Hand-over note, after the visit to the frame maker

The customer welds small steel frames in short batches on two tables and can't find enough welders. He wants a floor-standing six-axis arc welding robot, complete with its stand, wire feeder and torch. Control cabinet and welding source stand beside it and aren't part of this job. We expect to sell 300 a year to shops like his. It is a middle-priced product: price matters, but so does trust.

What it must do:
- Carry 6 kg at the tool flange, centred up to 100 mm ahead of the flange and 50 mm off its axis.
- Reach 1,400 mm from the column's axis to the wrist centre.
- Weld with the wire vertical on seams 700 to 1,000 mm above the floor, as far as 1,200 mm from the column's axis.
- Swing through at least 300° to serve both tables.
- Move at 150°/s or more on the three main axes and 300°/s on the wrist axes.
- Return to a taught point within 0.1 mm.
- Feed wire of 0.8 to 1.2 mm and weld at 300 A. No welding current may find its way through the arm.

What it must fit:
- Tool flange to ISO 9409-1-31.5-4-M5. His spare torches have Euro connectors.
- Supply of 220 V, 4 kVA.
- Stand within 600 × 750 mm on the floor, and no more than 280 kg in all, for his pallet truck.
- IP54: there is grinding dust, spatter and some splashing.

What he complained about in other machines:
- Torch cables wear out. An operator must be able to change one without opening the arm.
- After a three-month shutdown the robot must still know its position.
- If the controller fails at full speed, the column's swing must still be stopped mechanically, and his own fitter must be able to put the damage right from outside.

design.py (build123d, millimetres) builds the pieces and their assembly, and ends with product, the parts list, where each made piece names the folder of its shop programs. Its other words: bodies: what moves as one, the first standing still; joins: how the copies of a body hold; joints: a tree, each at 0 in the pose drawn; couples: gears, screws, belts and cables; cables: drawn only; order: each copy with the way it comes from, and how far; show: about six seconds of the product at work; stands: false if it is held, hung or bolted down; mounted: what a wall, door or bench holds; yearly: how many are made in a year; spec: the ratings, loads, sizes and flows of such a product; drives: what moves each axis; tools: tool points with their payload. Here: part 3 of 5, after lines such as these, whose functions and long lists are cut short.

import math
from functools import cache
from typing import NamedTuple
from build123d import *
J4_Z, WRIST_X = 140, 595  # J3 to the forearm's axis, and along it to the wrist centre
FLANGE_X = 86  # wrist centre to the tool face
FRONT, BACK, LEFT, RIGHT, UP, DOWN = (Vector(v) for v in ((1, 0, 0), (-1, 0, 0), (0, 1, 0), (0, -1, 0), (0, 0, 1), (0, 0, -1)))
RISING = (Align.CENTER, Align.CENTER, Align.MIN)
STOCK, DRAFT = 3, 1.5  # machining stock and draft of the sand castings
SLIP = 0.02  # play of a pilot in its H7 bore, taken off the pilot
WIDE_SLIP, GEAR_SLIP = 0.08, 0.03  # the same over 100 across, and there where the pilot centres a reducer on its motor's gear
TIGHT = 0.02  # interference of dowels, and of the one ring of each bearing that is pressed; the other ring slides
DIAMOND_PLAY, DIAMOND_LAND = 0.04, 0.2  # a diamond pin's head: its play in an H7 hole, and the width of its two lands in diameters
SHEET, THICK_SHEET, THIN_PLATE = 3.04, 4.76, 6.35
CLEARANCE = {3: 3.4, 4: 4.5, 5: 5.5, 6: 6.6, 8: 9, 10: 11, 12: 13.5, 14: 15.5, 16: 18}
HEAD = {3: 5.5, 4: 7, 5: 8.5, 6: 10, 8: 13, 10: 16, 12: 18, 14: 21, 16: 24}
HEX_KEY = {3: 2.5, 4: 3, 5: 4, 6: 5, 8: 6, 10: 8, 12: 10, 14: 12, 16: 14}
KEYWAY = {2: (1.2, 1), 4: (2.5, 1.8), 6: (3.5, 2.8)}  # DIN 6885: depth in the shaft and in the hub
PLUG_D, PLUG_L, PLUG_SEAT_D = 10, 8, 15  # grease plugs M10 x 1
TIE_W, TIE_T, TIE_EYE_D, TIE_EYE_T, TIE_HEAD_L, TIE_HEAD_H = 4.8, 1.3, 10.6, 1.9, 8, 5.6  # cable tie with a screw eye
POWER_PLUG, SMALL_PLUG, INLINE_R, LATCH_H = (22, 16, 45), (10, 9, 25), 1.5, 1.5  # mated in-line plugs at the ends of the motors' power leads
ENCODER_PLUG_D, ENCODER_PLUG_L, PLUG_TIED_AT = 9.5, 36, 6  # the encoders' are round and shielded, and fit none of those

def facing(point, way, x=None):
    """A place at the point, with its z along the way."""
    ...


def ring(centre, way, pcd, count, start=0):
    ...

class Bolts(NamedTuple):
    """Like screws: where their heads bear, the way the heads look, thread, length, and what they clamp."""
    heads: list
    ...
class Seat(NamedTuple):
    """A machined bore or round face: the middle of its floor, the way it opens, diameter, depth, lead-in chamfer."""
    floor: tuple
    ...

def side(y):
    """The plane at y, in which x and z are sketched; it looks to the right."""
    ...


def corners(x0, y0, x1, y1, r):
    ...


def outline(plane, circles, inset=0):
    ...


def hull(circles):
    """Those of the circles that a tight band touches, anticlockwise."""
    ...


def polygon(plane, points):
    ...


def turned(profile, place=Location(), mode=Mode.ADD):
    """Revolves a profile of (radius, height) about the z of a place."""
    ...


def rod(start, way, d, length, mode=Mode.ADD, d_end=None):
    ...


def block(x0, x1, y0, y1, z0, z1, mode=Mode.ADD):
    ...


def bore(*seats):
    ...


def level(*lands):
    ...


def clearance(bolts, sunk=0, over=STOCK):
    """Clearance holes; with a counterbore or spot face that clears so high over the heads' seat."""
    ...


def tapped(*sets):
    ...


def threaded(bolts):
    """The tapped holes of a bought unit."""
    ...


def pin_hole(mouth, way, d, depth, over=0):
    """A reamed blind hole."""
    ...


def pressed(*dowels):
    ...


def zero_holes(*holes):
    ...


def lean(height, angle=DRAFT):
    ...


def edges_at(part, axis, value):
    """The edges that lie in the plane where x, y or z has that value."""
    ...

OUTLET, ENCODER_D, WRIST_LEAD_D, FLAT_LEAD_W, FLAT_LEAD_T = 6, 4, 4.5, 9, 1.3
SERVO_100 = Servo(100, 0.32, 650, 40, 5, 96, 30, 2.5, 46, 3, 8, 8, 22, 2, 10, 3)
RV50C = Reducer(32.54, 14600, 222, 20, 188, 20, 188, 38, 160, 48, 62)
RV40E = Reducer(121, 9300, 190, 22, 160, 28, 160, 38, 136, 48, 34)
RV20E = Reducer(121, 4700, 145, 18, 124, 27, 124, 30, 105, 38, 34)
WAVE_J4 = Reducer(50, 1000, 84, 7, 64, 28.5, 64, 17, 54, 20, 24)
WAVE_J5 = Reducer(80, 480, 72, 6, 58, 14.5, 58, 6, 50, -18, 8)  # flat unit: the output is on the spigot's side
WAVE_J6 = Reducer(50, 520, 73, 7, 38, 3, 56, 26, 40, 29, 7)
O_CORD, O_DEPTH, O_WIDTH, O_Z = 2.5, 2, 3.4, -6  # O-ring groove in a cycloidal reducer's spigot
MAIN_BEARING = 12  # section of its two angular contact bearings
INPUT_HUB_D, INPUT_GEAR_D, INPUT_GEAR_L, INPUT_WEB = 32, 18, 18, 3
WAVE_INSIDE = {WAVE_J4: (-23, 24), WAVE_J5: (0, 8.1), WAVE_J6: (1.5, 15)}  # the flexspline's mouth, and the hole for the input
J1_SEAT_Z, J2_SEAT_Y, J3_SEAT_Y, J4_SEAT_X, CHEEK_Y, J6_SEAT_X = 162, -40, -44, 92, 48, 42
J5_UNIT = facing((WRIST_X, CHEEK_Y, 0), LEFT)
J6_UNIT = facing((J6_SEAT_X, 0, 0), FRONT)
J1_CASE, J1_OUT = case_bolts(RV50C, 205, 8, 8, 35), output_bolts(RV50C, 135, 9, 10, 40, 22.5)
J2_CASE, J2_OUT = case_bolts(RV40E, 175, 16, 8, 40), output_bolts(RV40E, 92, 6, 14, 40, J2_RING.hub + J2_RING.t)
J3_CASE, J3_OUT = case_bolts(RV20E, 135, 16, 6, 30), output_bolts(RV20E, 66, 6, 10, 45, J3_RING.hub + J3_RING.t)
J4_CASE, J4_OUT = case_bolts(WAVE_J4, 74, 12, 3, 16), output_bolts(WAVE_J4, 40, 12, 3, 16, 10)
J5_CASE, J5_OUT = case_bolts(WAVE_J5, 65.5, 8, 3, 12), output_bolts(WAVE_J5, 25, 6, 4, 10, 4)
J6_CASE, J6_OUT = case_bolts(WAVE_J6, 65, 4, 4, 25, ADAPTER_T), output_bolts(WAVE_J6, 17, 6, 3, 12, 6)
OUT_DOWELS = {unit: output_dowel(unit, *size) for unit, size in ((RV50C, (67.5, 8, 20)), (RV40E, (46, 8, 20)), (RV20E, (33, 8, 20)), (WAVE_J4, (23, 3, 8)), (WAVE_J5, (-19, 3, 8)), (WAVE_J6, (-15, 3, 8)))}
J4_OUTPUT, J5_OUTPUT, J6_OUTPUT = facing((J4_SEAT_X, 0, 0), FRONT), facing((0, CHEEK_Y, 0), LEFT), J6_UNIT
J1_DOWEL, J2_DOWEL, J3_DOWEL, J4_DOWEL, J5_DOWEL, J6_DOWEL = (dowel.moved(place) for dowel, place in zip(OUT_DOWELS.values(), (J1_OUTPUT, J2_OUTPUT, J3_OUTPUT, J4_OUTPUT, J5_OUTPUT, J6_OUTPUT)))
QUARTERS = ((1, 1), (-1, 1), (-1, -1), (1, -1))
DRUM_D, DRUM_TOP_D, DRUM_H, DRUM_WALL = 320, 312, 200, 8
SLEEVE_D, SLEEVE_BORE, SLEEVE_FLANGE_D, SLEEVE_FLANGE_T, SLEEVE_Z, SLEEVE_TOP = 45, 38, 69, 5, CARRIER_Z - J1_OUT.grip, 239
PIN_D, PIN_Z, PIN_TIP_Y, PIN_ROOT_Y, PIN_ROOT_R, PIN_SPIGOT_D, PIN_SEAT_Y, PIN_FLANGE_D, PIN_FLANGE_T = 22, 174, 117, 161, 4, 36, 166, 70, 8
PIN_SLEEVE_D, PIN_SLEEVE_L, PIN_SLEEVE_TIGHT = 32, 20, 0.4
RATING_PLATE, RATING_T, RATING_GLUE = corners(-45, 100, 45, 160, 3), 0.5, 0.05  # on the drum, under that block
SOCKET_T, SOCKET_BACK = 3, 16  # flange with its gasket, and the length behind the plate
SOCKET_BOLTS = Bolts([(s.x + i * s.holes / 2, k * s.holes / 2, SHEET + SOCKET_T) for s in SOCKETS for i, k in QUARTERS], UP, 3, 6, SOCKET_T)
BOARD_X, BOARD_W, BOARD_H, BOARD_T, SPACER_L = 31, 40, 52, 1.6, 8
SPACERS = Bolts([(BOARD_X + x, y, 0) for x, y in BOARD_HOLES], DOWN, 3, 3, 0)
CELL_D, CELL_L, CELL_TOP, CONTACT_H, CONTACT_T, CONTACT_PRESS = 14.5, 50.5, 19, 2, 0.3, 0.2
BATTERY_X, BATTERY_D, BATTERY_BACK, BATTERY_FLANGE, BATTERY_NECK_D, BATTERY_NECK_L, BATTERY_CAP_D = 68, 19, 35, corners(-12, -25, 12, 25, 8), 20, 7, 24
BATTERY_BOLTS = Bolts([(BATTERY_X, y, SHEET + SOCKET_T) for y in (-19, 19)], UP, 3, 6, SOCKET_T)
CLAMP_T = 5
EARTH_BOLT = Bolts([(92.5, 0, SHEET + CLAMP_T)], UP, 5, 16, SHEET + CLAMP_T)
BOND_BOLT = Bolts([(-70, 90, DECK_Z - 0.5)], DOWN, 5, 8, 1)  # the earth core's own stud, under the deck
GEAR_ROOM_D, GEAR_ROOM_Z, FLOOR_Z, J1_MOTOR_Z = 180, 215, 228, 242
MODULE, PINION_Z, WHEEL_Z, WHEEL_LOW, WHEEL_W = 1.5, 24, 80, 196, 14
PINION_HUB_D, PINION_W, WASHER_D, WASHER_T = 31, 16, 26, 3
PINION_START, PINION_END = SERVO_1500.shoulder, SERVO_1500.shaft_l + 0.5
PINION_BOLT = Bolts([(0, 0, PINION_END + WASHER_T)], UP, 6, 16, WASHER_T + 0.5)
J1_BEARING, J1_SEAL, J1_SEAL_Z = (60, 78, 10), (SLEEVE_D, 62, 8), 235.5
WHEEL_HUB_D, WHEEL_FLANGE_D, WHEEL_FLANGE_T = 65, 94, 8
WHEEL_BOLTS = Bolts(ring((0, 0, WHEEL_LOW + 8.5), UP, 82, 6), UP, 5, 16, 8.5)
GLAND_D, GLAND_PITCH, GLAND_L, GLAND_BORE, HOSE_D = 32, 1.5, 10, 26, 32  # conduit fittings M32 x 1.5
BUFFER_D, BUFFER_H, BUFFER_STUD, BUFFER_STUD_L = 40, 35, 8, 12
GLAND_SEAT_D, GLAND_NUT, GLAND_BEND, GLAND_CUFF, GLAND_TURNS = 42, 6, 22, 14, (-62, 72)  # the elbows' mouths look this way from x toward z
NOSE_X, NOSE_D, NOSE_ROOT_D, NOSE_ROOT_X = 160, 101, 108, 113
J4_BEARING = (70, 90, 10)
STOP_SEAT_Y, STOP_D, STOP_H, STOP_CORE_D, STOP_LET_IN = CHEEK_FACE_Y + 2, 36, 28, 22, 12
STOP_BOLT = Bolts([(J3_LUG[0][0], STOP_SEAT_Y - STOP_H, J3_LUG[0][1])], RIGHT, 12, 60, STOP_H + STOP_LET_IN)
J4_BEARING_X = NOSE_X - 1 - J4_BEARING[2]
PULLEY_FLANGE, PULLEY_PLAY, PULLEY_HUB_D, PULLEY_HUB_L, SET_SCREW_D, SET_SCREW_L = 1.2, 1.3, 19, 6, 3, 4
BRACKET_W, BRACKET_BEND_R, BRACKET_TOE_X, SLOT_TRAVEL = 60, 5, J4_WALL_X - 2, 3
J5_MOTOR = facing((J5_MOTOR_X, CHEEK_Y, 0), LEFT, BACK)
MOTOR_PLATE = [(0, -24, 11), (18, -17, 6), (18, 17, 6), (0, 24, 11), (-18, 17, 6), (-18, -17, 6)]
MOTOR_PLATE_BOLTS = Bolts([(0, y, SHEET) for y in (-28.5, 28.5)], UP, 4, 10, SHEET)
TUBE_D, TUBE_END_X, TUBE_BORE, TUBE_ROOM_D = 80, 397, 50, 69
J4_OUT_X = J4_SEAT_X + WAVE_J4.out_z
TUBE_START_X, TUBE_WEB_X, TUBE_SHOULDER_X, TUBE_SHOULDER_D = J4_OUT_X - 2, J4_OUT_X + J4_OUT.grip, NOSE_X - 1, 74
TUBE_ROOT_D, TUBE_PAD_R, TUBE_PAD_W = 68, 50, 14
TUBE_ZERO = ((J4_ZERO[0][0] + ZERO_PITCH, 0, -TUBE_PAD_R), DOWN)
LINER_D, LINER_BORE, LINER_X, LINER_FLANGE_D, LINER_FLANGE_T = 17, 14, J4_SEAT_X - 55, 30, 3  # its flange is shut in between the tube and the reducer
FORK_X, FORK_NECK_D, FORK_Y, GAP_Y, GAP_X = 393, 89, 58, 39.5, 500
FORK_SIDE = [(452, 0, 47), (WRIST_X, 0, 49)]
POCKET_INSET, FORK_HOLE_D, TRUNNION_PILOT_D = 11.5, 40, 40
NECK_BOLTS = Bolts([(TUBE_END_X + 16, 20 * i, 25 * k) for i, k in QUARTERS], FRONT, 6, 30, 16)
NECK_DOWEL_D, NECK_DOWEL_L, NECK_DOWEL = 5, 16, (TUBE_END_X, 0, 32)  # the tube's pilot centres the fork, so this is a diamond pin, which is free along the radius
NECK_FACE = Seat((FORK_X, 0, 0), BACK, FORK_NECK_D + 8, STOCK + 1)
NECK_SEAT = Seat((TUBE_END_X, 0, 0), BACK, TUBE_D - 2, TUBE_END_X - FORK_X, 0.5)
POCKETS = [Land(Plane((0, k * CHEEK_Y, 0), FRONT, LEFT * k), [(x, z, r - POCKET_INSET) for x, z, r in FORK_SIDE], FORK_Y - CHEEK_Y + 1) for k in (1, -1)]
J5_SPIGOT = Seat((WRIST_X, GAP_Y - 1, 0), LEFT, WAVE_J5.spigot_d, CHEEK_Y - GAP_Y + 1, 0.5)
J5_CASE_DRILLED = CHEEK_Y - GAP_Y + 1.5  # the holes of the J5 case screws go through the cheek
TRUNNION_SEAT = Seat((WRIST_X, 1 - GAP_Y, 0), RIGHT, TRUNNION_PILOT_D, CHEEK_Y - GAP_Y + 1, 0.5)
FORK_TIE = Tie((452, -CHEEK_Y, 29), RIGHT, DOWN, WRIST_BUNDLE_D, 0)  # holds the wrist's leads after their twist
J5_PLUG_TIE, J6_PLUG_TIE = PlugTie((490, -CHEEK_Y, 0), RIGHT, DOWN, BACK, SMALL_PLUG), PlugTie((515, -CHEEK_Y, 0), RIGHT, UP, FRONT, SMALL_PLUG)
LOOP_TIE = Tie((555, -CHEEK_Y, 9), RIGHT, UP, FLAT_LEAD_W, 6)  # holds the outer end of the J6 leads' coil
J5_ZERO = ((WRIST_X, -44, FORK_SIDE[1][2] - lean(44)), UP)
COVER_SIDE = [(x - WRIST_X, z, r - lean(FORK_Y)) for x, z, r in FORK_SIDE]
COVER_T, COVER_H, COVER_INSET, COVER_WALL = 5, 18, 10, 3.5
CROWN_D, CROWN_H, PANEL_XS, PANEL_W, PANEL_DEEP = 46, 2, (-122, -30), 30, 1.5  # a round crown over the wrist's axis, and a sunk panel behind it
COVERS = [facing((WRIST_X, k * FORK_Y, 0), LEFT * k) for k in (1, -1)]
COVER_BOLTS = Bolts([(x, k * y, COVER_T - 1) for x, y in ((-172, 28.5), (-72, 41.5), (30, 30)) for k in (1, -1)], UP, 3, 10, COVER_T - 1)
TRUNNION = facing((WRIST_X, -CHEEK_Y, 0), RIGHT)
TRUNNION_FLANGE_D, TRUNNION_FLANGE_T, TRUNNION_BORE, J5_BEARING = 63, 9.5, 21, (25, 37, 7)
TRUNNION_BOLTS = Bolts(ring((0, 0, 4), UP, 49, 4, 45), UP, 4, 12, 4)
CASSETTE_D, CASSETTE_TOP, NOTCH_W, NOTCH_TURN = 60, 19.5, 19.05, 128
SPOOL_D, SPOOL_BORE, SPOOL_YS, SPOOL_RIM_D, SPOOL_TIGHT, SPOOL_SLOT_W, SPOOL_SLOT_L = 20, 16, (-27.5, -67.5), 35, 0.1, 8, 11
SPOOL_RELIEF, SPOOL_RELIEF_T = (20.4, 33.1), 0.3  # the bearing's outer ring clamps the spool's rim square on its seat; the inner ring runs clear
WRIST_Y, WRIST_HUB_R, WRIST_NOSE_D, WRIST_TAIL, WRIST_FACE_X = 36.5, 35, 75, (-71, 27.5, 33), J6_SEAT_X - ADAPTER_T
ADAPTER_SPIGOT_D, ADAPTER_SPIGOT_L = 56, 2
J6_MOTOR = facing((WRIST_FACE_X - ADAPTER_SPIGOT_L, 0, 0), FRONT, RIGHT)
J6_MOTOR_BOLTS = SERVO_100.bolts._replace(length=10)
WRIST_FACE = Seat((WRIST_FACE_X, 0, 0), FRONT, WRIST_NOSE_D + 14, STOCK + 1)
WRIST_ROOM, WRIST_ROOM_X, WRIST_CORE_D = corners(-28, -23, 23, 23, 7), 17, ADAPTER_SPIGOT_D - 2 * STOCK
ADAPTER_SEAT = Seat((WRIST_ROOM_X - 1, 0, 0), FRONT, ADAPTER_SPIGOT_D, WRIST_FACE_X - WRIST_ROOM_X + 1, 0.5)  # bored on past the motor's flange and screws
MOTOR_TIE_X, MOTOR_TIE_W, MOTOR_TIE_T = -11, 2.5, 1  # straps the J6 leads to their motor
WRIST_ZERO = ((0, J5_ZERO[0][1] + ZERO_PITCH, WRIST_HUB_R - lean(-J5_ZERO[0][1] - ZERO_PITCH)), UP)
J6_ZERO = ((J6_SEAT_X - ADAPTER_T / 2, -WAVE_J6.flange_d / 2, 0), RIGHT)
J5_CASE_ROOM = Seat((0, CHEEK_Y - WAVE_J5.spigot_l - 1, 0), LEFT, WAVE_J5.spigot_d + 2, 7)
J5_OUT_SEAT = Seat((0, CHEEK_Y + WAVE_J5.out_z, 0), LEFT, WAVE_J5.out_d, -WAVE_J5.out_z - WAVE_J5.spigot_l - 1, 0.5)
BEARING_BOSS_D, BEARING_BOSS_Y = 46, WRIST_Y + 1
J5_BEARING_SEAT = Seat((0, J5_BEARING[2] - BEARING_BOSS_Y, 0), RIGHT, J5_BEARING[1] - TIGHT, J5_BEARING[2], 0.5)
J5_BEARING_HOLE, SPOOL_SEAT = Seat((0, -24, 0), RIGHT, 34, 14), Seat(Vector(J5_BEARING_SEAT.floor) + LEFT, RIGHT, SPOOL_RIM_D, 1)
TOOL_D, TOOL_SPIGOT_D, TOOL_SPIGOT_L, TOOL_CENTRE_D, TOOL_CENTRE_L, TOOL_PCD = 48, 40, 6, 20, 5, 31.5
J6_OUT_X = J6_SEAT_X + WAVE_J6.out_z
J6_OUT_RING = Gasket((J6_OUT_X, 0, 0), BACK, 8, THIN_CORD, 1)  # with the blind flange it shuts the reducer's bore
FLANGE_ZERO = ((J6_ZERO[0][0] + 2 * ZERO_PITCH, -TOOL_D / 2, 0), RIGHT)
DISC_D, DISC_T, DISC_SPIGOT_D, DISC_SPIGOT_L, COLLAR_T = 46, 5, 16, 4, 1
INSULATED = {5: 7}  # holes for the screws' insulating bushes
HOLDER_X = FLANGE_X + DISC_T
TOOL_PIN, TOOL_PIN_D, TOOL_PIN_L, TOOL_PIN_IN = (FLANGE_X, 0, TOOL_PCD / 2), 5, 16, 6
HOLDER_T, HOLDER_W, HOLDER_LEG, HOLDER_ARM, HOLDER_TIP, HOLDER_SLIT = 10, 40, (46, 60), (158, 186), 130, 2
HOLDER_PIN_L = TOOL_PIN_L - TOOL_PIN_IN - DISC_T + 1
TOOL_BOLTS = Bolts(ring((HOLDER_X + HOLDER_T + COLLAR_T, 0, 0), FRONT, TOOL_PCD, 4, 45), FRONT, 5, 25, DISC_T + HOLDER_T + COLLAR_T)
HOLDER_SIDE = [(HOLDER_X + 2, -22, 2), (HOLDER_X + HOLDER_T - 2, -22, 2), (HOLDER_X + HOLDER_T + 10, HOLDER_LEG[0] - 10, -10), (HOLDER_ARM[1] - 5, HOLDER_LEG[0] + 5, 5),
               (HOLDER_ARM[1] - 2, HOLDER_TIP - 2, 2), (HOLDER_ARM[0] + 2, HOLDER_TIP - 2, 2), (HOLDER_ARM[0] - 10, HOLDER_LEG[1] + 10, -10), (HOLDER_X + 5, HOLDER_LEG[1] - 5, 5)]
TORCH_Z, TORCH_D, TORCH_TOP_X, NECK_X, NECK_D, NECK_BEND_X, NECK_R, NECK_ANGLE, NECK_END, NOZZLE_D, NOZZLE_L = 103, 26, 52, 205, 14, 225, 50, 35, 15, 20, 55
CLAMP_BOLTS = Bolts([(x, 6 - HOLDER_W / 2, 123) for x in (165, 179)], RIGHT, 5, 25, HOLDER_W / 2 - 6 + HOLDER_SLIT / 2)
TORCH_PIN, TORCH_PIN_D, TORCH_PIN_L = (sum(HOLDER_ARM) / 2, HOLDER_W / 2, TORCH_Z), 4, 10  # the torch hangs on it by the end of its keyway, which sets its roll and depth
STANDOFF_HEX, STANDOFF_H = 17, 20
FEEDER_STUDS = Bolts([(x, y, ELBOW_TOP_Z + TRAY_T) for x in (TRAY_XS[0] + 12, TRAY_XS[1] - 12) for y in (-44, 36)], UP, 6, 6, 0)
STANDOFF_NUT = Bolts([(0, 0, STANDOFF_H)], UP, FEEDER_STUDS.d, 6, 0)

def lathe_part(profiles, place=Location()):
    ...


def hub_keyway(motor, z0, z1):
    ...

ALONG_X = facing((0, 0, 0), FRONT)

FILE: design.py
def tube_profiles():
    """The turned outside of the rear end and of the front end, each from its face on."""
    journal, pilot, r = (J4_BEARING[0] + TIGHT) / 2, (NECK_SEAT.d - SLIP) / 2, TUBE_D / 2
    root = TUBE_ROOT_D / 2
    return ([(root - 1, TUBE_START_X), (root, TUBE_START_X + 1), (root, J4_BEARING_X - 4), (journal, J4_BEARING_X - 1), (journal, TUBE_SHOULDER_X), (TUBE_SHOULDER_D / 2, TUBE_SHOULDER_X), (TUBE_SHOULDER_D / 2, NOSE_X + 1), (r, NOSE_X + 1)],
            [(pilot - 0.5, TUBE_END_X), (pilot, TUBE_END_X - 0.5), (pilot, FORK_X - 1), (r, FORK_X - 1)])


@cache
def tube_room():
    r, neck = TUBE_ROOM_D / 2, TUBE_BORE / 2 - 2
    with BuildPart() as room:
        turned([(0, TUBE_WEB_X + STOCK), (neck, TUBE_WEB_X + STOCK), (neck, NOSE_X), (r, NOSE_X + 14), (r, TUBE_END_X - 36), (neck, TUBE_END_X - 22), (neck, TUBE_END_X + 10), (0, TUBE_END_X + 10)], ALONG_X)
    return room.part


def tube_pad():
    """It carries the zero hole."""
    with BuildPart() as pad:
        with BuildSketch(Plane.XY.offset(-TUBE_D / 2 + 4)):
            with Locations((TUBE_ZERO[0][0], 0)):
                RectangleRounded(TUBE_PAD_W, TUBE_PAD_W, 3)
        extrude(amount=TUBE_D / 2 - 4 - TUBE_PAD_R, taper=3)
    return pad.part


def make_forearm_tube():
    rear, front = tube_profiles()
    with BuildPart() as tube:
        turned([(0, TUBE_START_X), *rear, *front[::-1], (0, TUBE_END_X)], ALONG_X)
        add(tube_pad())
        add(tube_room(), mode=Mode.SUBTRACT)
        bore(Seat((TUBE_WEB_X, 0, 0), FRONT, TUBE_BORE, TUBE_END_X - TUBE_WEB_X), Seat((J4_OUT_X, 0, 0), BACK, WAVE_J4.out_d, J4_OUT_X - TUBE_START_X, 0.5),
             Seat((J4_OUT_X + LINER_FLANGE_T, 0, 0), BACK, LINER_FLANGE_D, LINER_FLANGE_T), Seat((TUBE_WEB_X, 0, 0), BACK, LINER_D, 20))
        clearance(J4_OUT.moved(J4_OUTPUT))
        tapped(NECK_BOLTS)
        pressed(J4_DOWEL)
        zero_holes(TUBE_ZERO)
        pin_hole(NECK_DOWEL, FRONT, NECK_DOWEL_D - TIGHT, NECK_DOWEL_L / 2 + 1)
    return tube.part


def liner_profiles():
    r, wide, end = LINER_D / 2, LINER_FLANGE_D / 2 - 0.03, J4_OUT_X + LINER_FLANGE_T
    return ([(r - 0.5, LINER_X), (r, LINER_X + 0.5), (r, J4_OUT_X), (wide, J4_OUT_X), (wide, end)], [(LINER_BORE / 2, LINER_X), (LINER_BORE / 2, end)])


def make_cable_liner():
    with BuildPart() as liner:
        lathe_part(liner_profiles(), ALONG_X)
    return liner.part


@cache
def fork_outside():
    with BuildPart() as fork:
        loft([outline(side(y), FORK_SIDE, lean(abs(y))) for y in (-FORK_Y - STOCK, 0, FORK_Y + STOCK)], ruled=True)
        with BuildPart() as neck:
            for x, wide, high in ((FORK_X - STOCK, FORK_NECK_D, FORK_NECK_D), (FORK_X + 12, FORK_NECK_D + 2, FORK_NECK_D), (FORK_X + 32, 101, FORK_NECK_D + 0.5), (FORK_X + 58, 110, FORK_NECK_D + 1)):
                with BuildSketch(Plane.YZ.offset(x)):
                    Ellipse(wide / 2 + 0.01, high / 2)
            loft()
        fillet(fork.edges(Select.NEW), 8)
    return fork.part


@cache
def fork_room():
    """The gap between the cheeks, and behind it the J5 motor's room."""
    with BuildPart() as room:
        extrude(outline(Plane.XY.offset(-70), corners(GAP_X, -GAP_Y, WRIST_X + 75, GAP_Y, 6)), 140)
        extrude(outline(side(-32), corners(420, -37, GAP_X - 7, 37, 25)), 64, dir=LEFT)
        fillet(edges_at(room, "Y", -32) + edges_at(room, "Y", 32), 2)
        extrude(outline(side(-FORK_Y - 20), corners(422, -22.5, 482, 22.5, 6)), 2 * FORK_Y + 40, dir=LEFT)
        rod((FORK_X - 10, 0, 0), FRONT, FORK_HOLE_D, 50)
        for pocket in POCKETS:
            extrude(outline(pocket.plane.offset(STOCK), pocket.corners, STOCK), 30, dir=pocket.plane.z_dir)
    return room.part


def make_fork():
    with BuildPart() as fork:
        add(fork_outside())
        add(fork_room(), mode=Mode.SUBTRACT)
        split(bisect_by=side(FORK_Y), keep=Keep.TOP)
        split(bisect_by=side(-FORK_Y), keep=Keep.BOTTOM)
        level(*POCKETS)
        bore(NECK_FACE, NECK_SEAT, J5_SPIGOT, TRUNNION_SEAT)
        clearance(NECK_BOLTS, GAP_X - TUBE_END_X)  # the driver reaches them from between the cheeks
        pin_hole(NECK_DOWEL, BACK, NECK_DOWEL_D, NECK_DOWEL_L / 2 + 1)
        tapped(J5_CASE.moved(J5_UNIT), MOTOR_PLATE_BOLTS.moved(J5_MOTOR), TRUNNION_BOLTS.moved(TRUNNION), *[COVER_BOLTS.moved(place) for place in COVERS])
        for p in J5_CASE.moved(J5_UNIT).mouths:
            rod(p, RIGHT, J5_CASE.core, J5_CASE_DRILLED, Mode.SUBTRACT)
        tapped(FORK_TIE.bolts, J5_PLUG_TIE.bolts, J6_PLUG_TIE.bolts, LOOP_TIE.bolts)
        zero_holes(J5_ZERO)
    return fork.part


def fork_cover_body(wall):
    with BuildPart() as dome:
        extrude(outline(Plane.XY.offset(-STOCK), COVER_SIDE, COVER_INSET + wall - 1), COVER_H + STOCK - wall, taper=8)
        fillet(edges_at(dome, "Z", COVER_H - wall), 10 - wall)
        if not wall:
            rod((0, 0, COVER_H - 1), UP, CROWN_D + 3, CROWN_H + 1, d_end=CROWN_D - 3)
        with BuildSketch(Plane.XY.offset(COVER_H - wall)):
            with Locations((sum(PANEL_XS) / 2, 0)):
                SlotOverall(PANEL_XS[1] - PANEL_XS[0], PANEL_W + wall)
        extrude(amount=-PANEL_DEEP, taper=30, mode=Mode.SUBTRACT)
    return dome.part


def fork_cover_outside():
    with BuildPart() as cover:
        extrude(outline(Plane.XY.offset(-STOCK), COVER_SIDE), COVER_T + STOCK, taper=3)
        fillet(edges_at(cover, "Z", COVER_T), 1.5)
        add(fork_cover_body(0))
        fillet(cover.edges(Select.NEW), 2)
    return cover.part


def make_fork_cover():
    with BuildPart() as cover:
        add(fork_cover_outside())
        add(fork_cover_body(COVER_WALL), mode=Mode.SUBTRACT)
        split(bisect_by=Plane.XY, keep=Keep.TOP)
        clearance(COVER_BOLTS, STOCK)
    return cover.part


@cache
def motor_plate_blank():
    with BuildSketch() as blank:
        add(outline(Plane.XY, MOTOR_PLATE))
        Circle(SERVO_100.pilot / 2 + 0.15, mode=Mode.SUBTRACT)
        with Locations(*[p[:2] for p in MOTOR_PLATE_BOLTS.heads]):
            SlotCenterToCenter(SLOT_TRAVEL, CLEARANCE[MOTOR_PLATE_BOLTS.d], mode=Mode.SUBTRACT)
    return blank.sketch


def make_j5_motor_plate():
    with BuildPart() as plate:
        extrude(motor_plate_blank(), SHEET)
        tapped(SERVO_100.bolts)
    return plate.part


def trunnion_profiles():
    """Outside and inside, from the journal's end on."""
    journal, pilot, wide, r = (J5_BEARING[0] - SLIP) / 2, (TRUNNION_PILOT_D - SLIP) / 2, TRUNNION_FLANGE_D / 2, TRUNNION_BORE / 2
    shoulder = BEARING_BOSS_Y - CHEEK_Y + 0.5  # the inner ring floats on the journal
    end, step = BEARING_BOSS_Y - CHEEK_Y - J5_BEARING[2], GAP_Y - CHEEK_Y
    return ([(journal - 0.5, end), (journal, end + 0.5), (journal, shoulder), (journal + 1.7, shoulder), (journal + 1.7, step), (pilot - 0.5, step), (pilot, step + 0.5), (pilot, 0), (wide, 0), (wide, CASSETTE_TOP)],
            [(r + 0.5, end), (r, end + 0.5), (r, TRUNNION_FLANGE_T - 0.5), (r + 0.5, TRUNNION_FLANGE_T), (CASSETTE_D / 2, TRUNNION_FLANGE_T), (CASSETTE_D / 2, CASSETTE_TOP)])


def make_trunnion():
    with BuildPart() as trunnion:
        lathe_part(trunnion_profiles())
        clearance(TRUNNION_BOLTS, TRUNNION_FLANGE_T)
        with Locations((0, 0, TRUNNION_FLANGE_T)), PolarLocations(CASSETTE_D / 2, 1, NOTCH_TURN):
            Box(NOTCH_W, NOTCH_W, CASSETTE_TOP, align=RISING, mode=Mode.SUBTRACT)
    return trunnion.part


# ================================================================ wrist
@cache
def wrist_outside():
    tail_x, tail_z, tail_y = WRIST_TAIL
    with BuildPart() as wrist:
        loft([outline(side(y), corners(tail_x, -tail_z, 0, tail_z, 10), lean(abs(y))) for y in (-tail_y, 0, tail_y)], ruled=True)
        fillet(edges_at(wrist, "Y", tail_y) + edges_at(wrist, "Y", -tail_y), 5)
        r = WRIST_HUB_R - lean(WRIST_Y)
        turned([(0, -WRIST_Y), (r - 1.5, -WRIST_Y), (r, 1.5 - WRIST_Y), (WRIST_HUB_R, 0), (r, WRIST_Y - 1.5), (r - 1.5, WRIST_Y), (0, WRIST_Y)], facing((0, 0, 0), LEFT))
        fillet(wrist.edges(Select.NEW), 3)
        turned([(0, 2), (WRIST_HUB_R - 4, 2), (WRIST_NOSE_D / 2, 23), (WRIST_NOSE_D / 2, WRIST_FACE_X + STOCK), (0, WRIST_FACE_X + STOCK)], ALONG_X)
        rod((0, -BEARING_BOSS_Y, 0), LEFT, BEARING_BOSS_D, 2, d_end=BEARING_BOSS_D + 4)
    return wrist.part


@cache
def wrist_room():
    """The J6 motor's room."""
    with BuildPart() as room:
        extrude(outline(Plane.YZ.offset(WRIST_TAIL[0] + 5), WRIST_ROOM), WRIST_ROOM_X - WRIST_TAIL[0] - 5)
        fillet(edges_at(room, "X", WRIST_TAIL[0] + 5), 2)
        rod((WRIST_ROOM_X - 1, 0, 0), FRONT, WRIST_CORE_D, 30)
    return room.part


def make_wrist_body():
    with BuildPart() as wrist:
        add(wrist_outside())
        add(wrist_room(), mode=Mode.SUBTRACT)
        bore(WRIST_FACE, ADAPTER_SEAT, J5_CASE_ROOM, J5_OUT_SEAT, J5_BEARING_SEAT, SPOOL_SEAT, J5_BEARING_HOLE)
        clearance(J5_OUT.moved(J5_OUTPUT), 10)
        tapped(J6_CASE.moved(J6_UNIT))
        pressed(J5_DOWEL)
        zero_holes(WRIST_ZERO)
    return wrist.part


def spool_profiles():
    """Outside and inside, from the slotted end on."""
    (inner, outer), r, bore_r, rim, pilot = SPOOL_YS, SPOOL_D / 2, SPOOL_BORE / 2, SPOOL_RIM_D / 2 - 0.1, (J5_BEARING_HOLE.d + SPOOL_TIGHT) / 2
    seat, bearing = SPOOL_SEAT.floor.Y, J5_BEARING_SEAT.floor[1]
    return ([(r - 0.5, outer), (r, outer + 0.5), (r, bearing), (rim, bearing), (rim, seat), (pilot, seat), (pilot, inner - 0.3), (pilot - 0.3, inner)], [(bore_r, outer), (bore_r, inner - 1), (bore_r + 1, inner)])


def make_lead_spool():
    with BuildPart() as spool:
        lathe_part(spool_profiles(), facing((0, 0, 0), LEFT))
        add(facing(J5_BEARING_SEAT.floor, LEFT) * sleeve(*SPOOL_RELIEF, 0, SPOOL_RELIEF_T), mode=Mode.SUBTRACT)
        block(0, SPOOL_D, SPOOL_YS[1], SPOOL_YS[1] + SPOOL_SLOT_L, -SPOOL_SLOT_W / 2, SPOOL_SLOT_W / 2, Mode.SUBTRACT)
    return spool.part


def adapter_profiles():
    spigot, wide, r, recess = (ADAPTER_SPIGOT_D - SLIP) / 2, WAVE_J6.flange_d / 2, SERVO_100.pilot / 2, WAVE_J6.spigot_d / 2
    back, step = WRIST_FACE_X - ADAPTER_SPIGOT_L, J6_SEAT_X - WAVE_J6.spigot_l - 0.5
    return ([(spigot - 0.5, back), (spigot, back + 0.5), (spigot, WRIST_FACE_X), (wide, WRIST_FACE_X), (wide, J6_SEAT_X)],
            [(r + 0.4, back), (r, back + 0.4), (r, step), (recess, step), (recess, J6_SEAT_X - 0.4), (recess + 0.4, J6_SEAT_X)])


def make_j6_adapter():
    with BuildPart() as adapter:
        lathe_part(adapter_profiles(), ALONG_X)
        clearance(J6_CASE.moved(J6_UNIT))
        tapped(J6_MOTOR_BOLTS.moved(J6_MOTOR))
        zero_holes(J6_ZERO)
    return adapter.part


def tool_flange_profiles():
    """Outside from the back on, and the recesses in the back and in the tool face, each from its mouth in."""
    wide, spigot, r, recess, back, step = TOOL_D / 2, (TOOL_SPIGOT_D - SLIP) / 2, TOOL_CENTRE_D / 2, WAVE_J6.out_d / 2, J6_OUT_X - 2, FLANGE_X - TOOL_SPIGOT_L
    return ([(wide - 0.5, back), (wide, back + 0.5), (wide, step - 0.5), (wide - 0.5, step), (spigot, step), (spigot, FLANGE_X - 0.5), (spigot - 0.5, FLANGE_X)],
            [(recess + 0.4, back), (recess, back + 0.4), (recess, J6_OUT_X)], [(r + 0.4, FLANGE_X), (r, FLANGE_X - 0.4), (r, FLANGE_X - TOOL_CENTRE_L)])


def make_tool_flange():
    outside, back, front = tool_flange_profiles()
    with BuildPart() as flange:
        turned([*outside, *front, (0, front[-1][1]), (0, J6_OUT_X), *back[::-1]], ALONG_X)
        bore(J6_OUT_RING.seat)
        clearance(J6_OUT.moved(J6_OUTPUT), 10)
        tapped(TOOL_BOLTS)
        pressed(J6_DOWEL)
        pin_hole(TOOL_PIN, FRONT, TOOL_PIN_D, TOOL_PIN_IN + 1)
        zero_holes(FLANGE_ZERO)
    return flange.part


def disc_profiles():
    """The flange's side and the holder's, each from its spigot's end to the rim."""
    return [[(r - 0.5, x + way * DISC_SPIGOT_L), (r, x + way * (DISC_SPIGOT_L - 0.5)), (r, x), (DISC_D / 2, x)]
            for r, x, way in (((TOOL_CENTRE_D - SLIP) / 2, FLANGE_X, -1), ((DISC_SPIGOT_D - SLIP) / 2, HOLDER_X, 1))]


def make_insulating_disc():
    back, front = disc_profiles()
    with BuildPart() as disc:
        turned([(0, back[0][1]), *back, *front[::-1], (0, front[0][1])], ALONG_X)
        clearance(TOOL_BOLTS)
        rod(TOOL_PIN, FRONT, TOOL_PIN_D, DISC_T, Mode.SUBTRACT)
    return disc.part


def make_torch_holder():
    with BuildPart() as holder:
        extrude(outline(side(0), HOLDER_SIDE), HOLDER_W / 2, both=True)
        rod((HOLDER_ARM[0] - 1, 0, TORCH_Z), FRONT, TORCH_D, 30, Mode.SUBTRACT)
        block(HOLDER_ARM[0] - 1, HOLDER_ARM[1] + 1, -HOLDER_SLIT / 2, HOLDER_SLIT / 2, TORCH_Z, HOLDER_TIP + 1, Mode.SUBTRACT)
        rod((HOLDER_X, 0, 0), FRONT, DISC_SPIGOT_D, HOLDER_T, Mode.SUBTRACT)
        for p in TOOL_BOLTS.heads:
            rod(p, BACK, INSULATED[TOOL_BOLTS.d], TOOL_BOLTS.grip, Mode.SUBTRACT)
        pin_hole(Vector(TOOL_PIN) + FRONT * DISC_T, BACK, TOOL_PIN_D + SLIP, HOLDER_PIN_L)
        rod(TORCH_PIN, RIGHT, TORCH_PIN_D - TIGHT, TORCH_PIN_L, Mode.SUBTRACT)
        clearance(CLAMP_BOLTS, 7)
        tapped(CLAMP_BOLTS)
        for p in CLAMP_BOLTS.mouths:
            rod(p, LEFT, CLAMP_BOLTS.core, HOLDER_W, Mode.SUBTRACT)
    return holder.part


# ================================================================ bought: fasteners and small parts
def hexagon(z, across, height, mode=Mode.ADD):
    with BuildSketch(Plane.XY.offset(z)) as sketch:
        RegularPolygon(across / 2, 6, major_radius=False)
    extrude(sketch.sketch, height, mode=mode)


def sleeve(inner, outer, z0, z1):
    with BuildPart() as part:
        turned([(inner / 2, z0), (outer / 2, z0), (outer / 2, z1), (inner / 2, z1)])
    return part.part


@cache
def make_cap_screw(d, length):
    """ISO 4762."""
    r, wide, edge = d / 2, HEAD[d] / 2, d / 10
    with BuildPart() as screw:
        turned([(0, -length), (r - edge, -length), (r, edge - length), (r, 0), (wide, 0), (wide, d - edge), (wide - edge, d), (0, d)])
        hexagon(0.45 * d, HEX_KEY[d], d, Mode.SUBTRACT)
    return screw.part


def make_set_screw():
    """ISO 4026."""
    with BuildPart() as screw:
        rod((0, 0, 0), DOWN, SET_SCREW_D, SET_SCREW_L)
        hexagon(-1.5, 1.5, 2, Mode.SUBTRACT)
    return screw.part


def make_dowel(d, length):
    """ISO 2338."""
    with BuildPart() as dowel:
        rod((0, 0, 0), UP, d, length)
        chamfer(dowel.edges().filter_by(GeomType.CIRCLE), d / 10)
    return dowel.part


def make_diamond_pin(d, length, play=DIAMOND_PLAY):
    """Its round shank lies below z = 0. The head is relieved along x, and bears on two lands."""
    r, land = (d - play) / 2, DIAMOND_LAND * d / 2
    tip = math.sqrt(r ** 2 - land ** 2) + land / math.tan(math.radians(35))
    with BuildPart() as pin:
        rod((0, 0, 0), UP, 2 * r, length / 2)
        chamfer(edges_at(pin, "Z", length / 2), d / 8)
        extrude(polygon(Plane.XY, [(lean(tip, 35), 0), (0, tip), (-lean(tip, 35), 0), (0, -tip)]), length, mode=Mode.INTERSECT)
        rod((0, 0, 0), DOWN, d, length / 2)
        chamfer(edges_at(pin, "Z", -length / 2), d / 10)
    return pin.part


def key_seat(motor):
    """The floor of a keyway, which ends 3 from the shaft's end."""
    return facing((motor.shaft / 2 - KEYWAY[motor.key][0], 0, motor.shaft_l - 3 - motor.key_l / 2), FRONT)


def key_outline(motor, place=Location()):
    with BuildSketch(Plane(place)) as key:
        SlotOverall(motor.key_l, motor.key)
    return key.sketch


def make_key(motor):
    """DIN 6885 A."""
    with BuildPart() as key:
        extrude(key_outline(motor), motor.key)
        chamfer(edges_at(key, "Z", 0) + edges_at(key, "Z", motor.key), 0.3 if motor.key > 4 else 0.2)
    return key.part


def make_pinion_washer():
    return sleeve(CLEARANCE[PINION_BOLT.d], WASHER_D, PINION_END, PINION_END + WASHER_T)


def ball_row(size, play=0, mode=Mode.ADD):
    inner, outer, width = size
    with Locations((0, 0, width / 2)):
        Torus((inner + outer) / 4, 0.14 * (outer - inner) + play, mode=mode)


def make_inner_ring(size):
    inner, outer, width = size
    r, wide = inner / 2, inner / 2 + 0.16 * (outer - inner)
    with BuildPart() as ring:
        turned([(r, 0.3), (r + 0.3, 0), (wide, 0), (wide, width), (r + 0.3, width), (r, width - 0.3)])
        ball_row(size, 0.03, Mode.SUBTRACT)
    return ring.part


def make_outer_ring(size):
    """With the balls and both seals."""
    inner, outer, width = size
    gap, lip = inner / 2 + 0.16 * (outer - inner) + 0.25, outer / 2 - 0.16 * (outer - inner)
    with BuildPart() as ring:
        turned([(gap, 0.3), (lip, 0.3), (lip, 0), (outer / 2 - 0.3, 0), (outer / 2, 0.3), (outer / 2, width - 0.3), (outer / 2 - 0.3, width), (lip, width), (lip, width - 0.3), (gap, width - 0.3)])
        ball_row(size)
    return ring.part


def make_shaft_seal():
    """DIN 3760 A; its air side is z = 0."""
    shaft, outer, width = J1_SEAL
    r, room = shaft / 2, (outer - shaft) / 2
    case = [(0.93, 0), (1, 0.1), (1, 0.9), (0.93, 1), (0.76, 1), (0.72, 0.95), (0.72, 0.28)]
    lip = [(0.3, 0.28), (0.25, 0.42), (0.4, 0.6), (0.36, 0.88), (0.23, 0.95), (0, 0.72), (0.2, 0.28), (0.22, 0)]
    with BuildPart() as seal:
        turned([(r + a * room, b * width) for a, b in case] + [(r + a * width, b * width) for a, b in lip])
    return seal.part


def o_ring_bore(unit):
    return unit.spigot_d - 2 * O_DEPTH


def make_o_ring(inner, cord=O_CORD):
    with BuildPart() as ring:
        Torus((inner + cord) / 2, cord / 2)
    return ring.part


def make_stop_sleeve():
    return sleeve(PIN_D - PIN_SLEEVE_TIGHT, PIN_SLEEVE_D, PIN_TIP_Y, PIN_TIP_Y + PIN_SLEEVE_L)


def make_rating_plate():
    """Bent to the drum as it is stuck on."""
    with BuildPart() as plate:
        turned([(d / 2 + RATING_GLUE + out, z) for out, order in ((RATING_T, 1), (0, -1)) for d, z in ((DRUM_D, 0), (DRUM_TOP_D, DRUM_H + STOCK))[::order]], Rot(0, 0, 180))
        extrude(outline(Plane.YZ, RATING_PLATE), DRUM_D, mode=Mode.INTERSECT)
    return plate.part


def make_stop_buffer():
    """Polyurethane, bonded to a steel plate with a stud."""
    with BuildPart() as buffer:
        rod((0, 0, 0), UP, BUFFER_D, BUFFER_H)
        fillet(edges_at(buffer, "Z", BUFFER_H), 2)
        rod((0, 0, 0), DOWN, BUFFER_STUD, BUFFER_STUD_L)
    return buffer.part


def make_stop_bush():
    """A steel bush in a bonded jacket of polyurethane; its foot is z = 0."""
    hole, core, r, top = CLEARANCE[STOP_BOLT.d] / 2, (STOP_CORE_D - SLIP) / 2, STOP_D / 2, STOP_BOLT.grip
    with BuildPart() as bush:
        turned([(hole, 0), (core - 0.5, 0), (core, 0.5), (core, STOP_LET_IN + 0.5), (r - 1, STOP_LET_IN + 0.5), (r, STOP_LET_IN + 1.5), (r, top - 1), (r - 1, top), (hole, top)])
    return bush.part


def make_standoff_insulator():
    """Its stud and its nut are moulded in, 6 apart."""
    with BuildPart() as standoff:
        hexagon(0, STANDOFF_HEX, STANDOFF_H)
        rod((0, 0, 0), DOWN, FEEDER_STUDS.d, FEEDER_STUDS.length)
        threaded(STANDOFF_NUT)
    return standoff.part

def make_insulating_bush(d, length):
    """Its collar lies under a screw's head, which bears on z = 0."""
    r, stem = d / 2 + 0.1, INSULATED[d] / 2 - 0.1
    with BuildPart() as bush:
        turned([(r, -COLLAR_T - length), (stem, -COLLAR_T - length), (stem, -COLLAR_T), (d, -COLLAR_T), (d, 0), (r, 0)])
    return bush.part


def make_grease_plug():
    """DIN 908."""
    with BuildPart() as plug:
        turned([(0, -PLUG_L), (PLUG_D / 2 - 0.7, -PLUG_L), (PLUG_D / 2, 0.7 - PLUG_L), (PLUG_D / 2, 0), (7, 0), (7, 2.5), (6.5, 3), (0, 3)])
        hexagon(-2, 5, 5, Mode.SUBTRACT)
    return plug.part


def make_hole_plug(d):
    r = d / 2
    ribs = [point for z in (-6, -4, -2) for point in ((r - 0.3, z), (r + 0.25, z + 1.2), (r + 0.25, z + 1.6), (r - 0.3, z + 1.6))]
    with BuildPart() as plug:
        turned([(0, -0.5), (r - 1.5, -0.5), (r - 1.5, -6), *ribs, (r - 0.3, 0), (r + 1.5, 0), (r + 1, 1), (0, 1)])
    return plug.part


def make_spacer():
    with BuildPart() as spacer:
        hexagon(0, 5.5, SPACER_L)
        rod((0, 0, 0), DOWN, SPACERS.d, SPACERS.length)
        rod((0, 0, SPACER_L), DOWN, SPACERS.d, SPACER_L - 2, Mode.SUBTRACT)
    return spacer.part


def make_round_spacer(d, length):
    return sleeve(CLEARANCE[d], 2 * d, 0, length)


def tie_head():
    """The back of its eye is z = 0."""
    eye = TIE_EYE_D / 2
    block(eye, eye + TIE_HEAD_H, -eye, eye, 0, TIE_HEAD_L)
    block(0, eye, -eye, eye, 0, TIE_EYE_T)
    rod((0, 0, 0), UP, TIE_EYE_D, TIE_EYE_T)
    rod((0, 0, 0), UP, eye, TIE_EYE_T, Mode.SUBTRACT)


def make_cable_tie(tie):
    (x, _, z), r = tie.loop, tie.bundle / 2
    with BuildPart() as strap:
        with BuildSketch(Plane.XZ):
            for size, mode in ((r + TIE_T, Mode.ADD), (r, Mode.SUBTRACT)):
                with Locations((x, z)):
                    Circle(size, mode=mode)
                    Rectangle(size, size, align=Align.MAX, mode=mode)
        extrude(amount=TIE_W / 2, both=True)
        tie_head()
    return strap.part


def make_plug_tie(tie):
    with BuildPart() as strap:
        extrude(outline(Plane.XZ, hull(tie.sections), -TIE_T), TIE_W / 2, both=True)
        extrude(outline(Plane.XZ, hull(tie.sections)), TIE_W, both=True, mode=Mode.SUBTRACT)
        tie_head()
    return strap.part


def make_motor_tie():
    """Round the J6 motor and its two leads, in the motor's coordinates."""
    half, flat = SERVO_100.side / 2, servo_flat(SERVO_100)
    edge, lead = flat * math.sqrt(2) - half, half + OUTLET / 2 + WRIST_LEAD_D / 2
    with BuildPart() as strap:
        with BuildSketch(Plane.XY.offset(MOTOR_TIE_X - J6_MOTOR.position.X)):
            inside = Polygon((lead, -OUTLET), (lead, OUTLET), (edge, half), (-edge, half), (-half, edge), (-half, -edge), (-edge, -half), (edge, -half), align=None)
            offset(amount=MOTOR_TIE_T)
            with PolarLocations(flat + 2, 1, 135):
                Rectangle(3.5, 4.5)
            add(inside, mode=Mode.SUBTRACT)
        extrude(amount=MOTOR_TIE_W / 2, both=True)
    return strap.part


# ================================================================ bought: electrics
def make_inline_plug(size, code=1):
    """Plug and socket, mated and latched; the lead runs along z from 0. The key's side is its code."""
    wide, high, length = size
    with BuildPart() as plug:
        extrude(outline(Plane.XY, corners(-wide / 2, -high / 2, wide / 2, high / 2 - LATCH_H, INLINE_R)), 0.55 * length)
        extrude(outline(Plane.XY, corners(1 - wide / 2, 1 - high / 2, wide / 2 - 1, high / 2 - LATCH_H - 1, 1)), length)
        block(-wide / 6, wide / 6, 0, high / 2, 0.4 * length, 0.8 * length)
        with Locations((code * wide / 4, 1 - high / 2, 0.55 * length)):
            Box(1, 1, 0.2 * length, align=RISING)
    return plug.part


def make_encoder_plug(code=1):
    """A push-pull plug in its socket, with a collet nut at each end; the lead runs along z from 0. The key's side is its code."""
    r, end = ENCODER_PLUG_D / 2, ENCODER_PLUG_L
    with BuildPart() as plug:
        turned([(0, 0), (r - 1.5, 0), (r, 3), (r, 16), (r - 1, 16), (r - 1, 19), (r, 19), (r, end - 8), (r - 1.5, end), (0, end)])
        with Locations(Rot(0, 0, 90 + 30 * code) * Pos(r - 1, 0, 16)):
            Box(1.4, 1.2, 3, align=RISING)
    return plug.part


def make_panel_socket(size):
    """Its square flange lies on z = 0."""
    half, mouth = size.flange / 2, size.front - 5
    with BuildPart() as socket:
        extrude(outline(Plane.XY, corners(-half, -half, half, half, half - size.holes / 2)), SOCKET_T)
        rod((0, 0, 0), DOWN, size.rear, SHEET + SOCKET_BACK)
        rod((0, 0, 0), UP, size.front, 18)
        rod((0, 0, 6), UP, mouth, 12, Mode.SUBTRACT)
        block(-1.2, 1.2, mouth / 2 - 1.2, mouth / 2 + 1, 6, 16)
        with Locations(*[p for count in size.pins for p in ring((0, 0, 6), UP, 0.8 * mouth * (count - 1) / (size.pins[0] - 1), count)]):
            Box(mouth / 25, mouth / 25, 8, align=RISING)
        clearance(SOCKET_BOLTS._replace(heads=[(i * size.holes / 2, k * size.holes / 2, SOCKET_T) for i, k in QUARTERS]))
    return socket.part


def make_battery_holder():
    """Its flange lies on z = 0. Both poles come out at the back, the cap's by a strip in the wall."""
    with BuildPart() as holder:
        extrude(outline(Plane.XY, BATTERY_FLANGE), SOCKET_T)
        rod((0, 0, 0), DOWN, BATTERY_D, SHEET + BATTERY_BACK)
        rod((0, 0, SOCKET_T), UP, BATTERY_NECK_D, BATTERY_NECK_L)
        rod((0, 0, CELL_TOP), DOWN, CELL_D + 0.5, CELL_L, Mode.SUBTRACT)
        clearance(BATTERY_BOLTS.moved(Pos(-BATTERY_X, 0, -SHEET)))
    return holder.part


def make_battery():
    r, low = CELL_D / 2, CELL_TOP - CELL_L
    with BuildPart() as cell:
        turned([(0, low), (2.5, low), (2.5, low + 1.2), (r, low + 1.2), (r, CELL_TOP), (0, CELL_TOP)])
    return cell.part


def make_battery_cap():
    """With its seal."""
    r, neck, inner, step, top = BATTERY_CAP_D / 2, BATTERY_NECK_D / 2, CELL_D / 2 + 0.5, SOCKET_T + BATTERY_NECK_L + 0.5, CELL_TOP + CONTACT_H + 3
    with BuildPart() as cap:
        turned([(neck, SOCKET_T), (r, SOCKET_T), (r, top - 1), (r - 1, top), (0, top), (0, CELL_TOP + CONTACT_H), (inner, CELL_TOP + CONTACT_H), (inner, step), (neck, step)])
        with Locations((0, 0, step)), PolarLocations(r + 0.8, 12):
            Cylinder(1.6, top, align=RISING, mode=Mode.SUBTRACT)
    return cap.part


def make_battery_contact():
    """The dished spring in the cap, which presses on the cell's minus end."""
    r, low, top = CELL_D / 2 + 0.5, CELL_TOP - CONTACT_PRESS, CELL_TOP + CONTACT_H - CONTACT_T
    face = [(0, low), (2, low), (r - 1, top), (r, top)]
    with BuildPart() as contact:
        turned(face + [(u, z + CONTACT_T) for u, z in face[::-1]])
    return contact.part


def make_earth_clamp():
    with BuildPart() as clamp:
        extrude(outline(Plane.XY, corners(-6, -9, 6, 9, 1)), CLAMP_T)
        rod((0, 0, 0), UP, CLEARANCE[EARTH_BOLT.d], CLAMP_T, Mode.SUBTRACT)
        block(-6, 6, 4, 7, 0, 2, Mode.SUBTRACT)
    return clamp.part


def make_ring_terminal():
    with BuildPart() as terminal:
        rod((0, 0, 0), UP, 9.5, BOND_BOLT.grip)
        block(0, 7, -2, 2, 0, BOND_BOLT.grip)
        rod((5, 0, 2.8), FRONT, 4.4, 13)
        rod((0, 0, 0), UP, 5.3, BOND_BOLT.grip, Mode.SUBTRACT)
    return terminal.part


def fitting_thread():
    turned([(GLAND_BORE / 2, -GLAND_L), (GLAND_D / 2 - 1, -GLAND_L), (GLAND_D / 2, 1 - GLAND_L), (GLAND_D / 2, 0), (GLAND_SEAT_D / 2 - 0.5, 0), (GLAND_SEAT_D / 2 - 0.5, GLAND_NUT), (GLAND_BORE / 2, GLAND_NUT)])


def make_straight_fitting():
    with BuildPart() as fitting:
        fitting_thread()
        add(sleeve(HOSE_D + 0.5, HOSE_D + 7, GLAND_NUT, GLAND_NUT + GLAND_CUFF))
    return fitting.part


GLAND_MOUTH = facing((GLAND_BEND, 0, GLAND_NUT + GLAND_BEND), FRONT)


def make_elbow_fitting():
    with BuildPart() as fitting:
        fitting_thread()
        with BuildSketch(Plane.XY.offset(GLAND_NUT)):
            Circle(HOSE_D / 2 + 1.5)
            Circle(GLAND_BORE / 2, mode=Mode.SUBTRACT)
        revolve(axis=Axis((GLAND_BEND, 0, GLAND_NUT), LEFT), revolution_arc=90)
        add(GLAND_MOUTH * sleeve(HOSE_D + 0.5, HOSE_D + 7, 0, GLAND_CUFF))
    return fitting.part


# ================================================================ bought: servo motors
def servo_rooms(motor):
    """Inner radius, and top and bottom of the winding's room."""
    width = motor.bearing[2]
    return round(0.43 * motor.side), -1 - width, motor.brake_z + width


def servo_bearings(motor):
    return Pos(0, 0, servo_rooms(motor)[1]), Pos(0, 0, motor.brake_z)


def servo_flat(motor):
    """The body's corners are cut back for the screws."""
    return motor.pcd / 2 - HEAD[motor.screw] / 2 - 1


def make_servo_housing(motor):
    half, flat, cap, (r, top, low) = motor.side / 2, servo_flat(motor), 0.4 * motor.side, servo_rooms(motor)
    shaft, seat = motor.bearing[0] / 2 + 0.5, motor.bearing[1] / 2
    with BuildPart() as housing:
        extrude(outline(Plane.XY, corners(-half, -half, half, half, motor.side / 16)), -motor.flange)
        with BuildSketch():
            Rectangle(motor.side, motor.side)
            Rectangle(2 * flat, 2 * flat, rotation=45, mode=Mode.INTERSECT)
        extrude(amount=motor.encoder_z)
        turned([(0, -motor.length), (cap - 2, -motor.length), (cap, 2 - motor.length), (cap, 0), (0, 0)])
        turned([(0, 0), ((motor.pilot - SLIP) / 2, 0), ((motor.pilot - SLIP) / 2, motor.pilot_h - 0.4), (motor.pilot / 2 - 0.4, motor.pilot_h), (0, motor.pilot_h)])
        for (x, y, z), size in motor.outlets:
            block(cap - 2, x + size / 2, y - size / 2, y + size / 2, z - size / 2, z + size / 2)
        turned([(0, motor.pilot_h), (shaft, motor.pilot_h), (shaft, -1), (seat, -1), (seat, top), (r, top), (r, low), (seat, low), (seat, motor.brake_z), (r, motor.brake_z), (r, motor.encoder_z + 2),
                (shaft, motor.encoder_z + 2), (shaft, motor.encoder_z), (cap - 2, motor.encoder_z), (cap - 2, 3 - motor.length), (0, 3 - motor.length)], mode=Mode.SUBTRACT)
        clearance(motor.bolts, over=0.1)
    return housing.part


def make_servo_stator(motor):
    r, top, low = servo_rooms(motor)
    gap, turns = motor.side / 4 + 0.5, motor.side / 8
    with BuildPart() as stator:
        turned([(gap + 1, low + 1), (r - 2, low + 1), (r - 2, low + turns), (r, low + turns), (r, top - turns), (r - 2, top - turns), (r - 2, top - 1), (gap + 1, top - 1),
                (gap + 1, top - turns), (gap, top - turns), (gap, low + turns), (gap + 1, low + turns)])
    return stator.part


def make_servo_bearing(motor):
    inner, outer, width = motor.bearing
    return sleeve(inner + 0.06, outer, 0, width)


def make_servo_brake(motor):
    """Coil, armature and end plate round the rotor's friction disc."""
    r, disc, hole, top, low = servo_rooms(motor)[0], 0.33 * motor.side + 0.5, motor.bearing[0] / 2 + 1, motor.brake_z - 1, motor.encoder_z + 2
    with BuildPart() as brake:
        turned([(hole, low), (r, low), (r, top), (hole, top), (hole, top - 1.8), (disc, top - 1.8), (disc, top - 5.2), (hole, top - 5.2)])
    return brake.part


def make_servo_encoder(motor):
    r, hole, top = 0.4 * motor.side - 3, motor.bearing[0] / 2 + 1, motor.encoder_z
    with BuildPart() as encoder:
        turned([(0, top - 11), (r, top - 11), (r, top), (hole, top), (hole, top - 3), (r - 2, top - 3), (r - 2, top - 7), (0, top - 7)])
    return encoder.part


def end_thread(motor):
    return Bolts([(0, 0, motor.shaft_l)], UP, motor.end_screw, 2.7 * motor.end_screw, 0)


def make_servo_rotor(motor):
    _, top, low = servo_rooms(motor)
    r, journal, magnets, turns = motor.shaft / 2, motor.bearing[0] / 2, motor.side / 4, motor.side / 8
    with BuildPart() as rotor:
        turned([(0, motor.encoder_z - 6), (journal, motor.encoder_z - 6), (journal, motor.shoulder), (r, motor.shoulder), (r, motor.shaft_l - 0.5), (r - 0.5, motor.shaft_l), (0, motor.shaft_l)])
        rod((0, 0, low + turns), UP, 2 * magnets, top - low - 2 * turns)
        rod((0, 0, motor.brake_z - 3), DOWN, 0.66 * motor.side, 3)  # friction disc
        rod((0, 0, motor.encoder_z - 5), DOWN, 0.8 * motor.side - 12, 1)  # code disc
        extrude(key_outline(motor, key_seat(motor)), motor.key, mode=Mode.SUBTRACT)
        threaded(end_thread(motor))
    return rotor.part


# ================================================================ bought: reducers and belt drives
CASE_BOLTS = {RV50C: J1_CASE, RV40E: J2_CASE, RV20E: J3_CASE, WAVE_J4: J4_CASE, WAVE_J5: J5_CASE, WAVE_J6: J6_CASE}
OUT_BOLTS = {RV50C: J1_OUT, RV40E: J2_OUT, RV20E: J3_OUT, WAVE_J4: J4_OUT, WAVE_J5: J5_OUT, WAVE_J6: J6_OUT}


def reducer_shell(unit):
    r = (unit.spigot_d - {RV50C: WIDE_SLIP, RV40E: GEAR_SLIP, RV20E: GEAR_SLIP}.get(unit, SLIP)) / 2
    turned([(0, -unit.spigot_l), (r - 0.5, -unit.spigot_l), (r, 0.5 - unit.spigot_l), (r, 0), (unit.flange_d / 2, 0), (unit.flange_d / 2, unit.flange_t), (0, unit.flange_t)])
    rod((0, 0, 0), UP, unit.body_d, unit.body_z)
    clearance(CASE_BOLTS[unit], over=0.1)


def output_holes(unit):
    dowel = OUT_DOWELS[unit]
    threaded(OUT_BOLTS[unit])
    rod(dowel.middle, dowel.way, dowel.d, dowel.depth, Mode.SUBTRACT)


def main_bearings(unit):
    """Outer radius of the two angular contact bearings, and where each begins."""
    return unit.spigot_d / 2 - 6, (2 - unit.spigot_l, unit.body_z - 6 - MAIN_BEARING)


def make_cycloid_case(unit):
    r, (low, high) = main_bearings(unit)
    lip, pins = unit.out_d / 2 + 0.1, r - 4
    with BuildPart() as case:
        reducer_shell(unit)
        turned([(0, -unit.spigot_l), (r, -unit.spigot_l), (r, low + MAIN_BEARING), (pins, low + MAIN_BEARING), (pins, high), (r, high), (r, high + MAIN_BEARING), (lip, high + MAIN_BEARING), (lip, unit.body_z), (0, unit.body_z)], mode=Mode.SUBTRACT)
        add(sleeve(o_ring_bore(unit), unit.spigot_d + 1, O_Z - O_WIDTH / 2, O_Z + O_WIDTH / 2), mode=Mode.SUBTRACT)
    return case.part


def make_main_bearing(unit):
    r = main_bearings(unit)[0]
    return sleeve(2 * (r - MAIN_BEARING) + 0.06, 2 * r, 0, MAIN_BEARING)


def make_cycloid_carrier(unit):
    """Output flange, hold flange, and between them the two cycloid discs on their cranks."""
    r, (low, high) = main_bearings(unit)
    journal, discs, out, top = r - MAIN_BEARING, r - 4.5, (unit.out_d - WIDE_SLIP) / 2, high + MAIN_BEARING + 0.05
    with BuildPart() as carrier:
        turned([(unit.bore / 2, -unit.spigot_l), (journal + 3, -unit.spigot_l), (journal + 3, low - 0.05), (journal, low - 0.05), (journal, low + MAIN_BEARING + 1), (discs, low + MAIN_BEARING + 1), (discs, high - 1),
                (journal, high - 1), (journal, top), (out, top), (out, unit.out_z - 0.5), (out - 0.5, unit.out_z), (unit.bore / 2, unit.out_z)])
        output_holes(unit)
    return carrier.part


def make_j1_input():
    r, inner, top, low = J1_BEARING[0] / 2, SLEEVE_D / 2 + 1.5, GEAR_ROOM_Z + J1_BEARING[2], WHEEL_LOW - WHEEL_FLANGE_T
    with BuildPart() as shaft:
        turned([(inner, J1_SEAT_Z), (r, J1_SEAT_Z), (r, low), (WHEEL_FLANGE_D / 2, low), (WHEEL_FLANGE_D / 2, WHEEL_LOW), (r + TIGHT / 2, WHEEL_LOW), (r + TIGHT / 2, top - 0.5), (r - 0.5, top), (inner, top)])
        threaded(WHEEL_BOLTS)
    return shaft.part


def input_bolt(motor):
    return Bolts([(0, 0, motor.shaft_l + INPUT_WEB + INPUT_GEAR_L)], UP, motor.end_screw, 35, INPUT_WEB + INPUT_GEAR_L)


def keyed_bore(motor, bolt):
    """The seat of a hub that its end screw draws against the shaft's shoulder."""
    rod((0, 0, 0), UP, motor.shaft, motor.shaft_l + 0.5, Mode.SUBTRACT)
    rod((0, 0, motor.shoulder), UP, motor.shaft + 1, 0.5, Mode.SUBTRACT, motor.shaft)
    hub_keyway(motor, 0, motor.shaft_l)
    clearance(bolt)


def make_input_gear(motor):
    with BuildPart() as gear:
        rod((0, 0, motor.shoulder), UP, INPUT_HUB_D, motor.shaft_l + INPUT_WEB - motor.shoulder)
        rod((0, 0, motor.shaft_l + INPUT_WEB), UP, INPUT_GEAR_D, INPUT_GEAR_L)
        chamfer(gear.edges().filter_by(GeomType.CIRCLE).sort_by(Axis.Z)[-1], 1.5)
        keyed_bore(motor, input_bolt(motor))
    return gear.part


def flexspline(unit):
    """The way to the output, the cup's radius, and the heights of its floor and mouth."""
    way = math.copysign(1, unit.out_z)
    return way, unit.out_d / 2 - 2, unit.out_z - 10 * way, WAVE_INSIDE[unit][0]


def make_wave_case(unit):
    """Circular spline and the crossed roller bearing's outer ring."""
    way, cup, floor, mouth = flexspline(unit)
    hole, race = WAVE_INSIDE[unit][1] / 2, unit.out_d / 2 + 0.03
    with BuildPart() as case:
        reducer_shell(unit)
        turned([(0, -40 * way), (hole, -40 * way), (hole, mouth - way), (cup + 0.3, mouth - way), (cup + 0.3, floor - way / 10), (race, floor - way / 10), (race, 40 * way), (0, 40 * way)], mode=Mode.SUBTRACT)
    return case.part


def make_wave_output(unit):
    """Flexspline and the crossed roller bearing's inner ring."""
    way, cup, floor, mouth = flexspline(unit)
    r = (unit.out_d - SLIP) / 2
    with BuildPart() as output:
        turned([(unit.bore / 2, unit.out_z), (r - 0.4, unit.out_z), (r, unit.out_z - 0.4 * way), (r, floor), (cup, floor), (cup, mouth), (cup - 0.6, mouth), (cup - 0.6, floor), (unit.bore / 2, floor)])
        output_holes(unit)
    return output.part
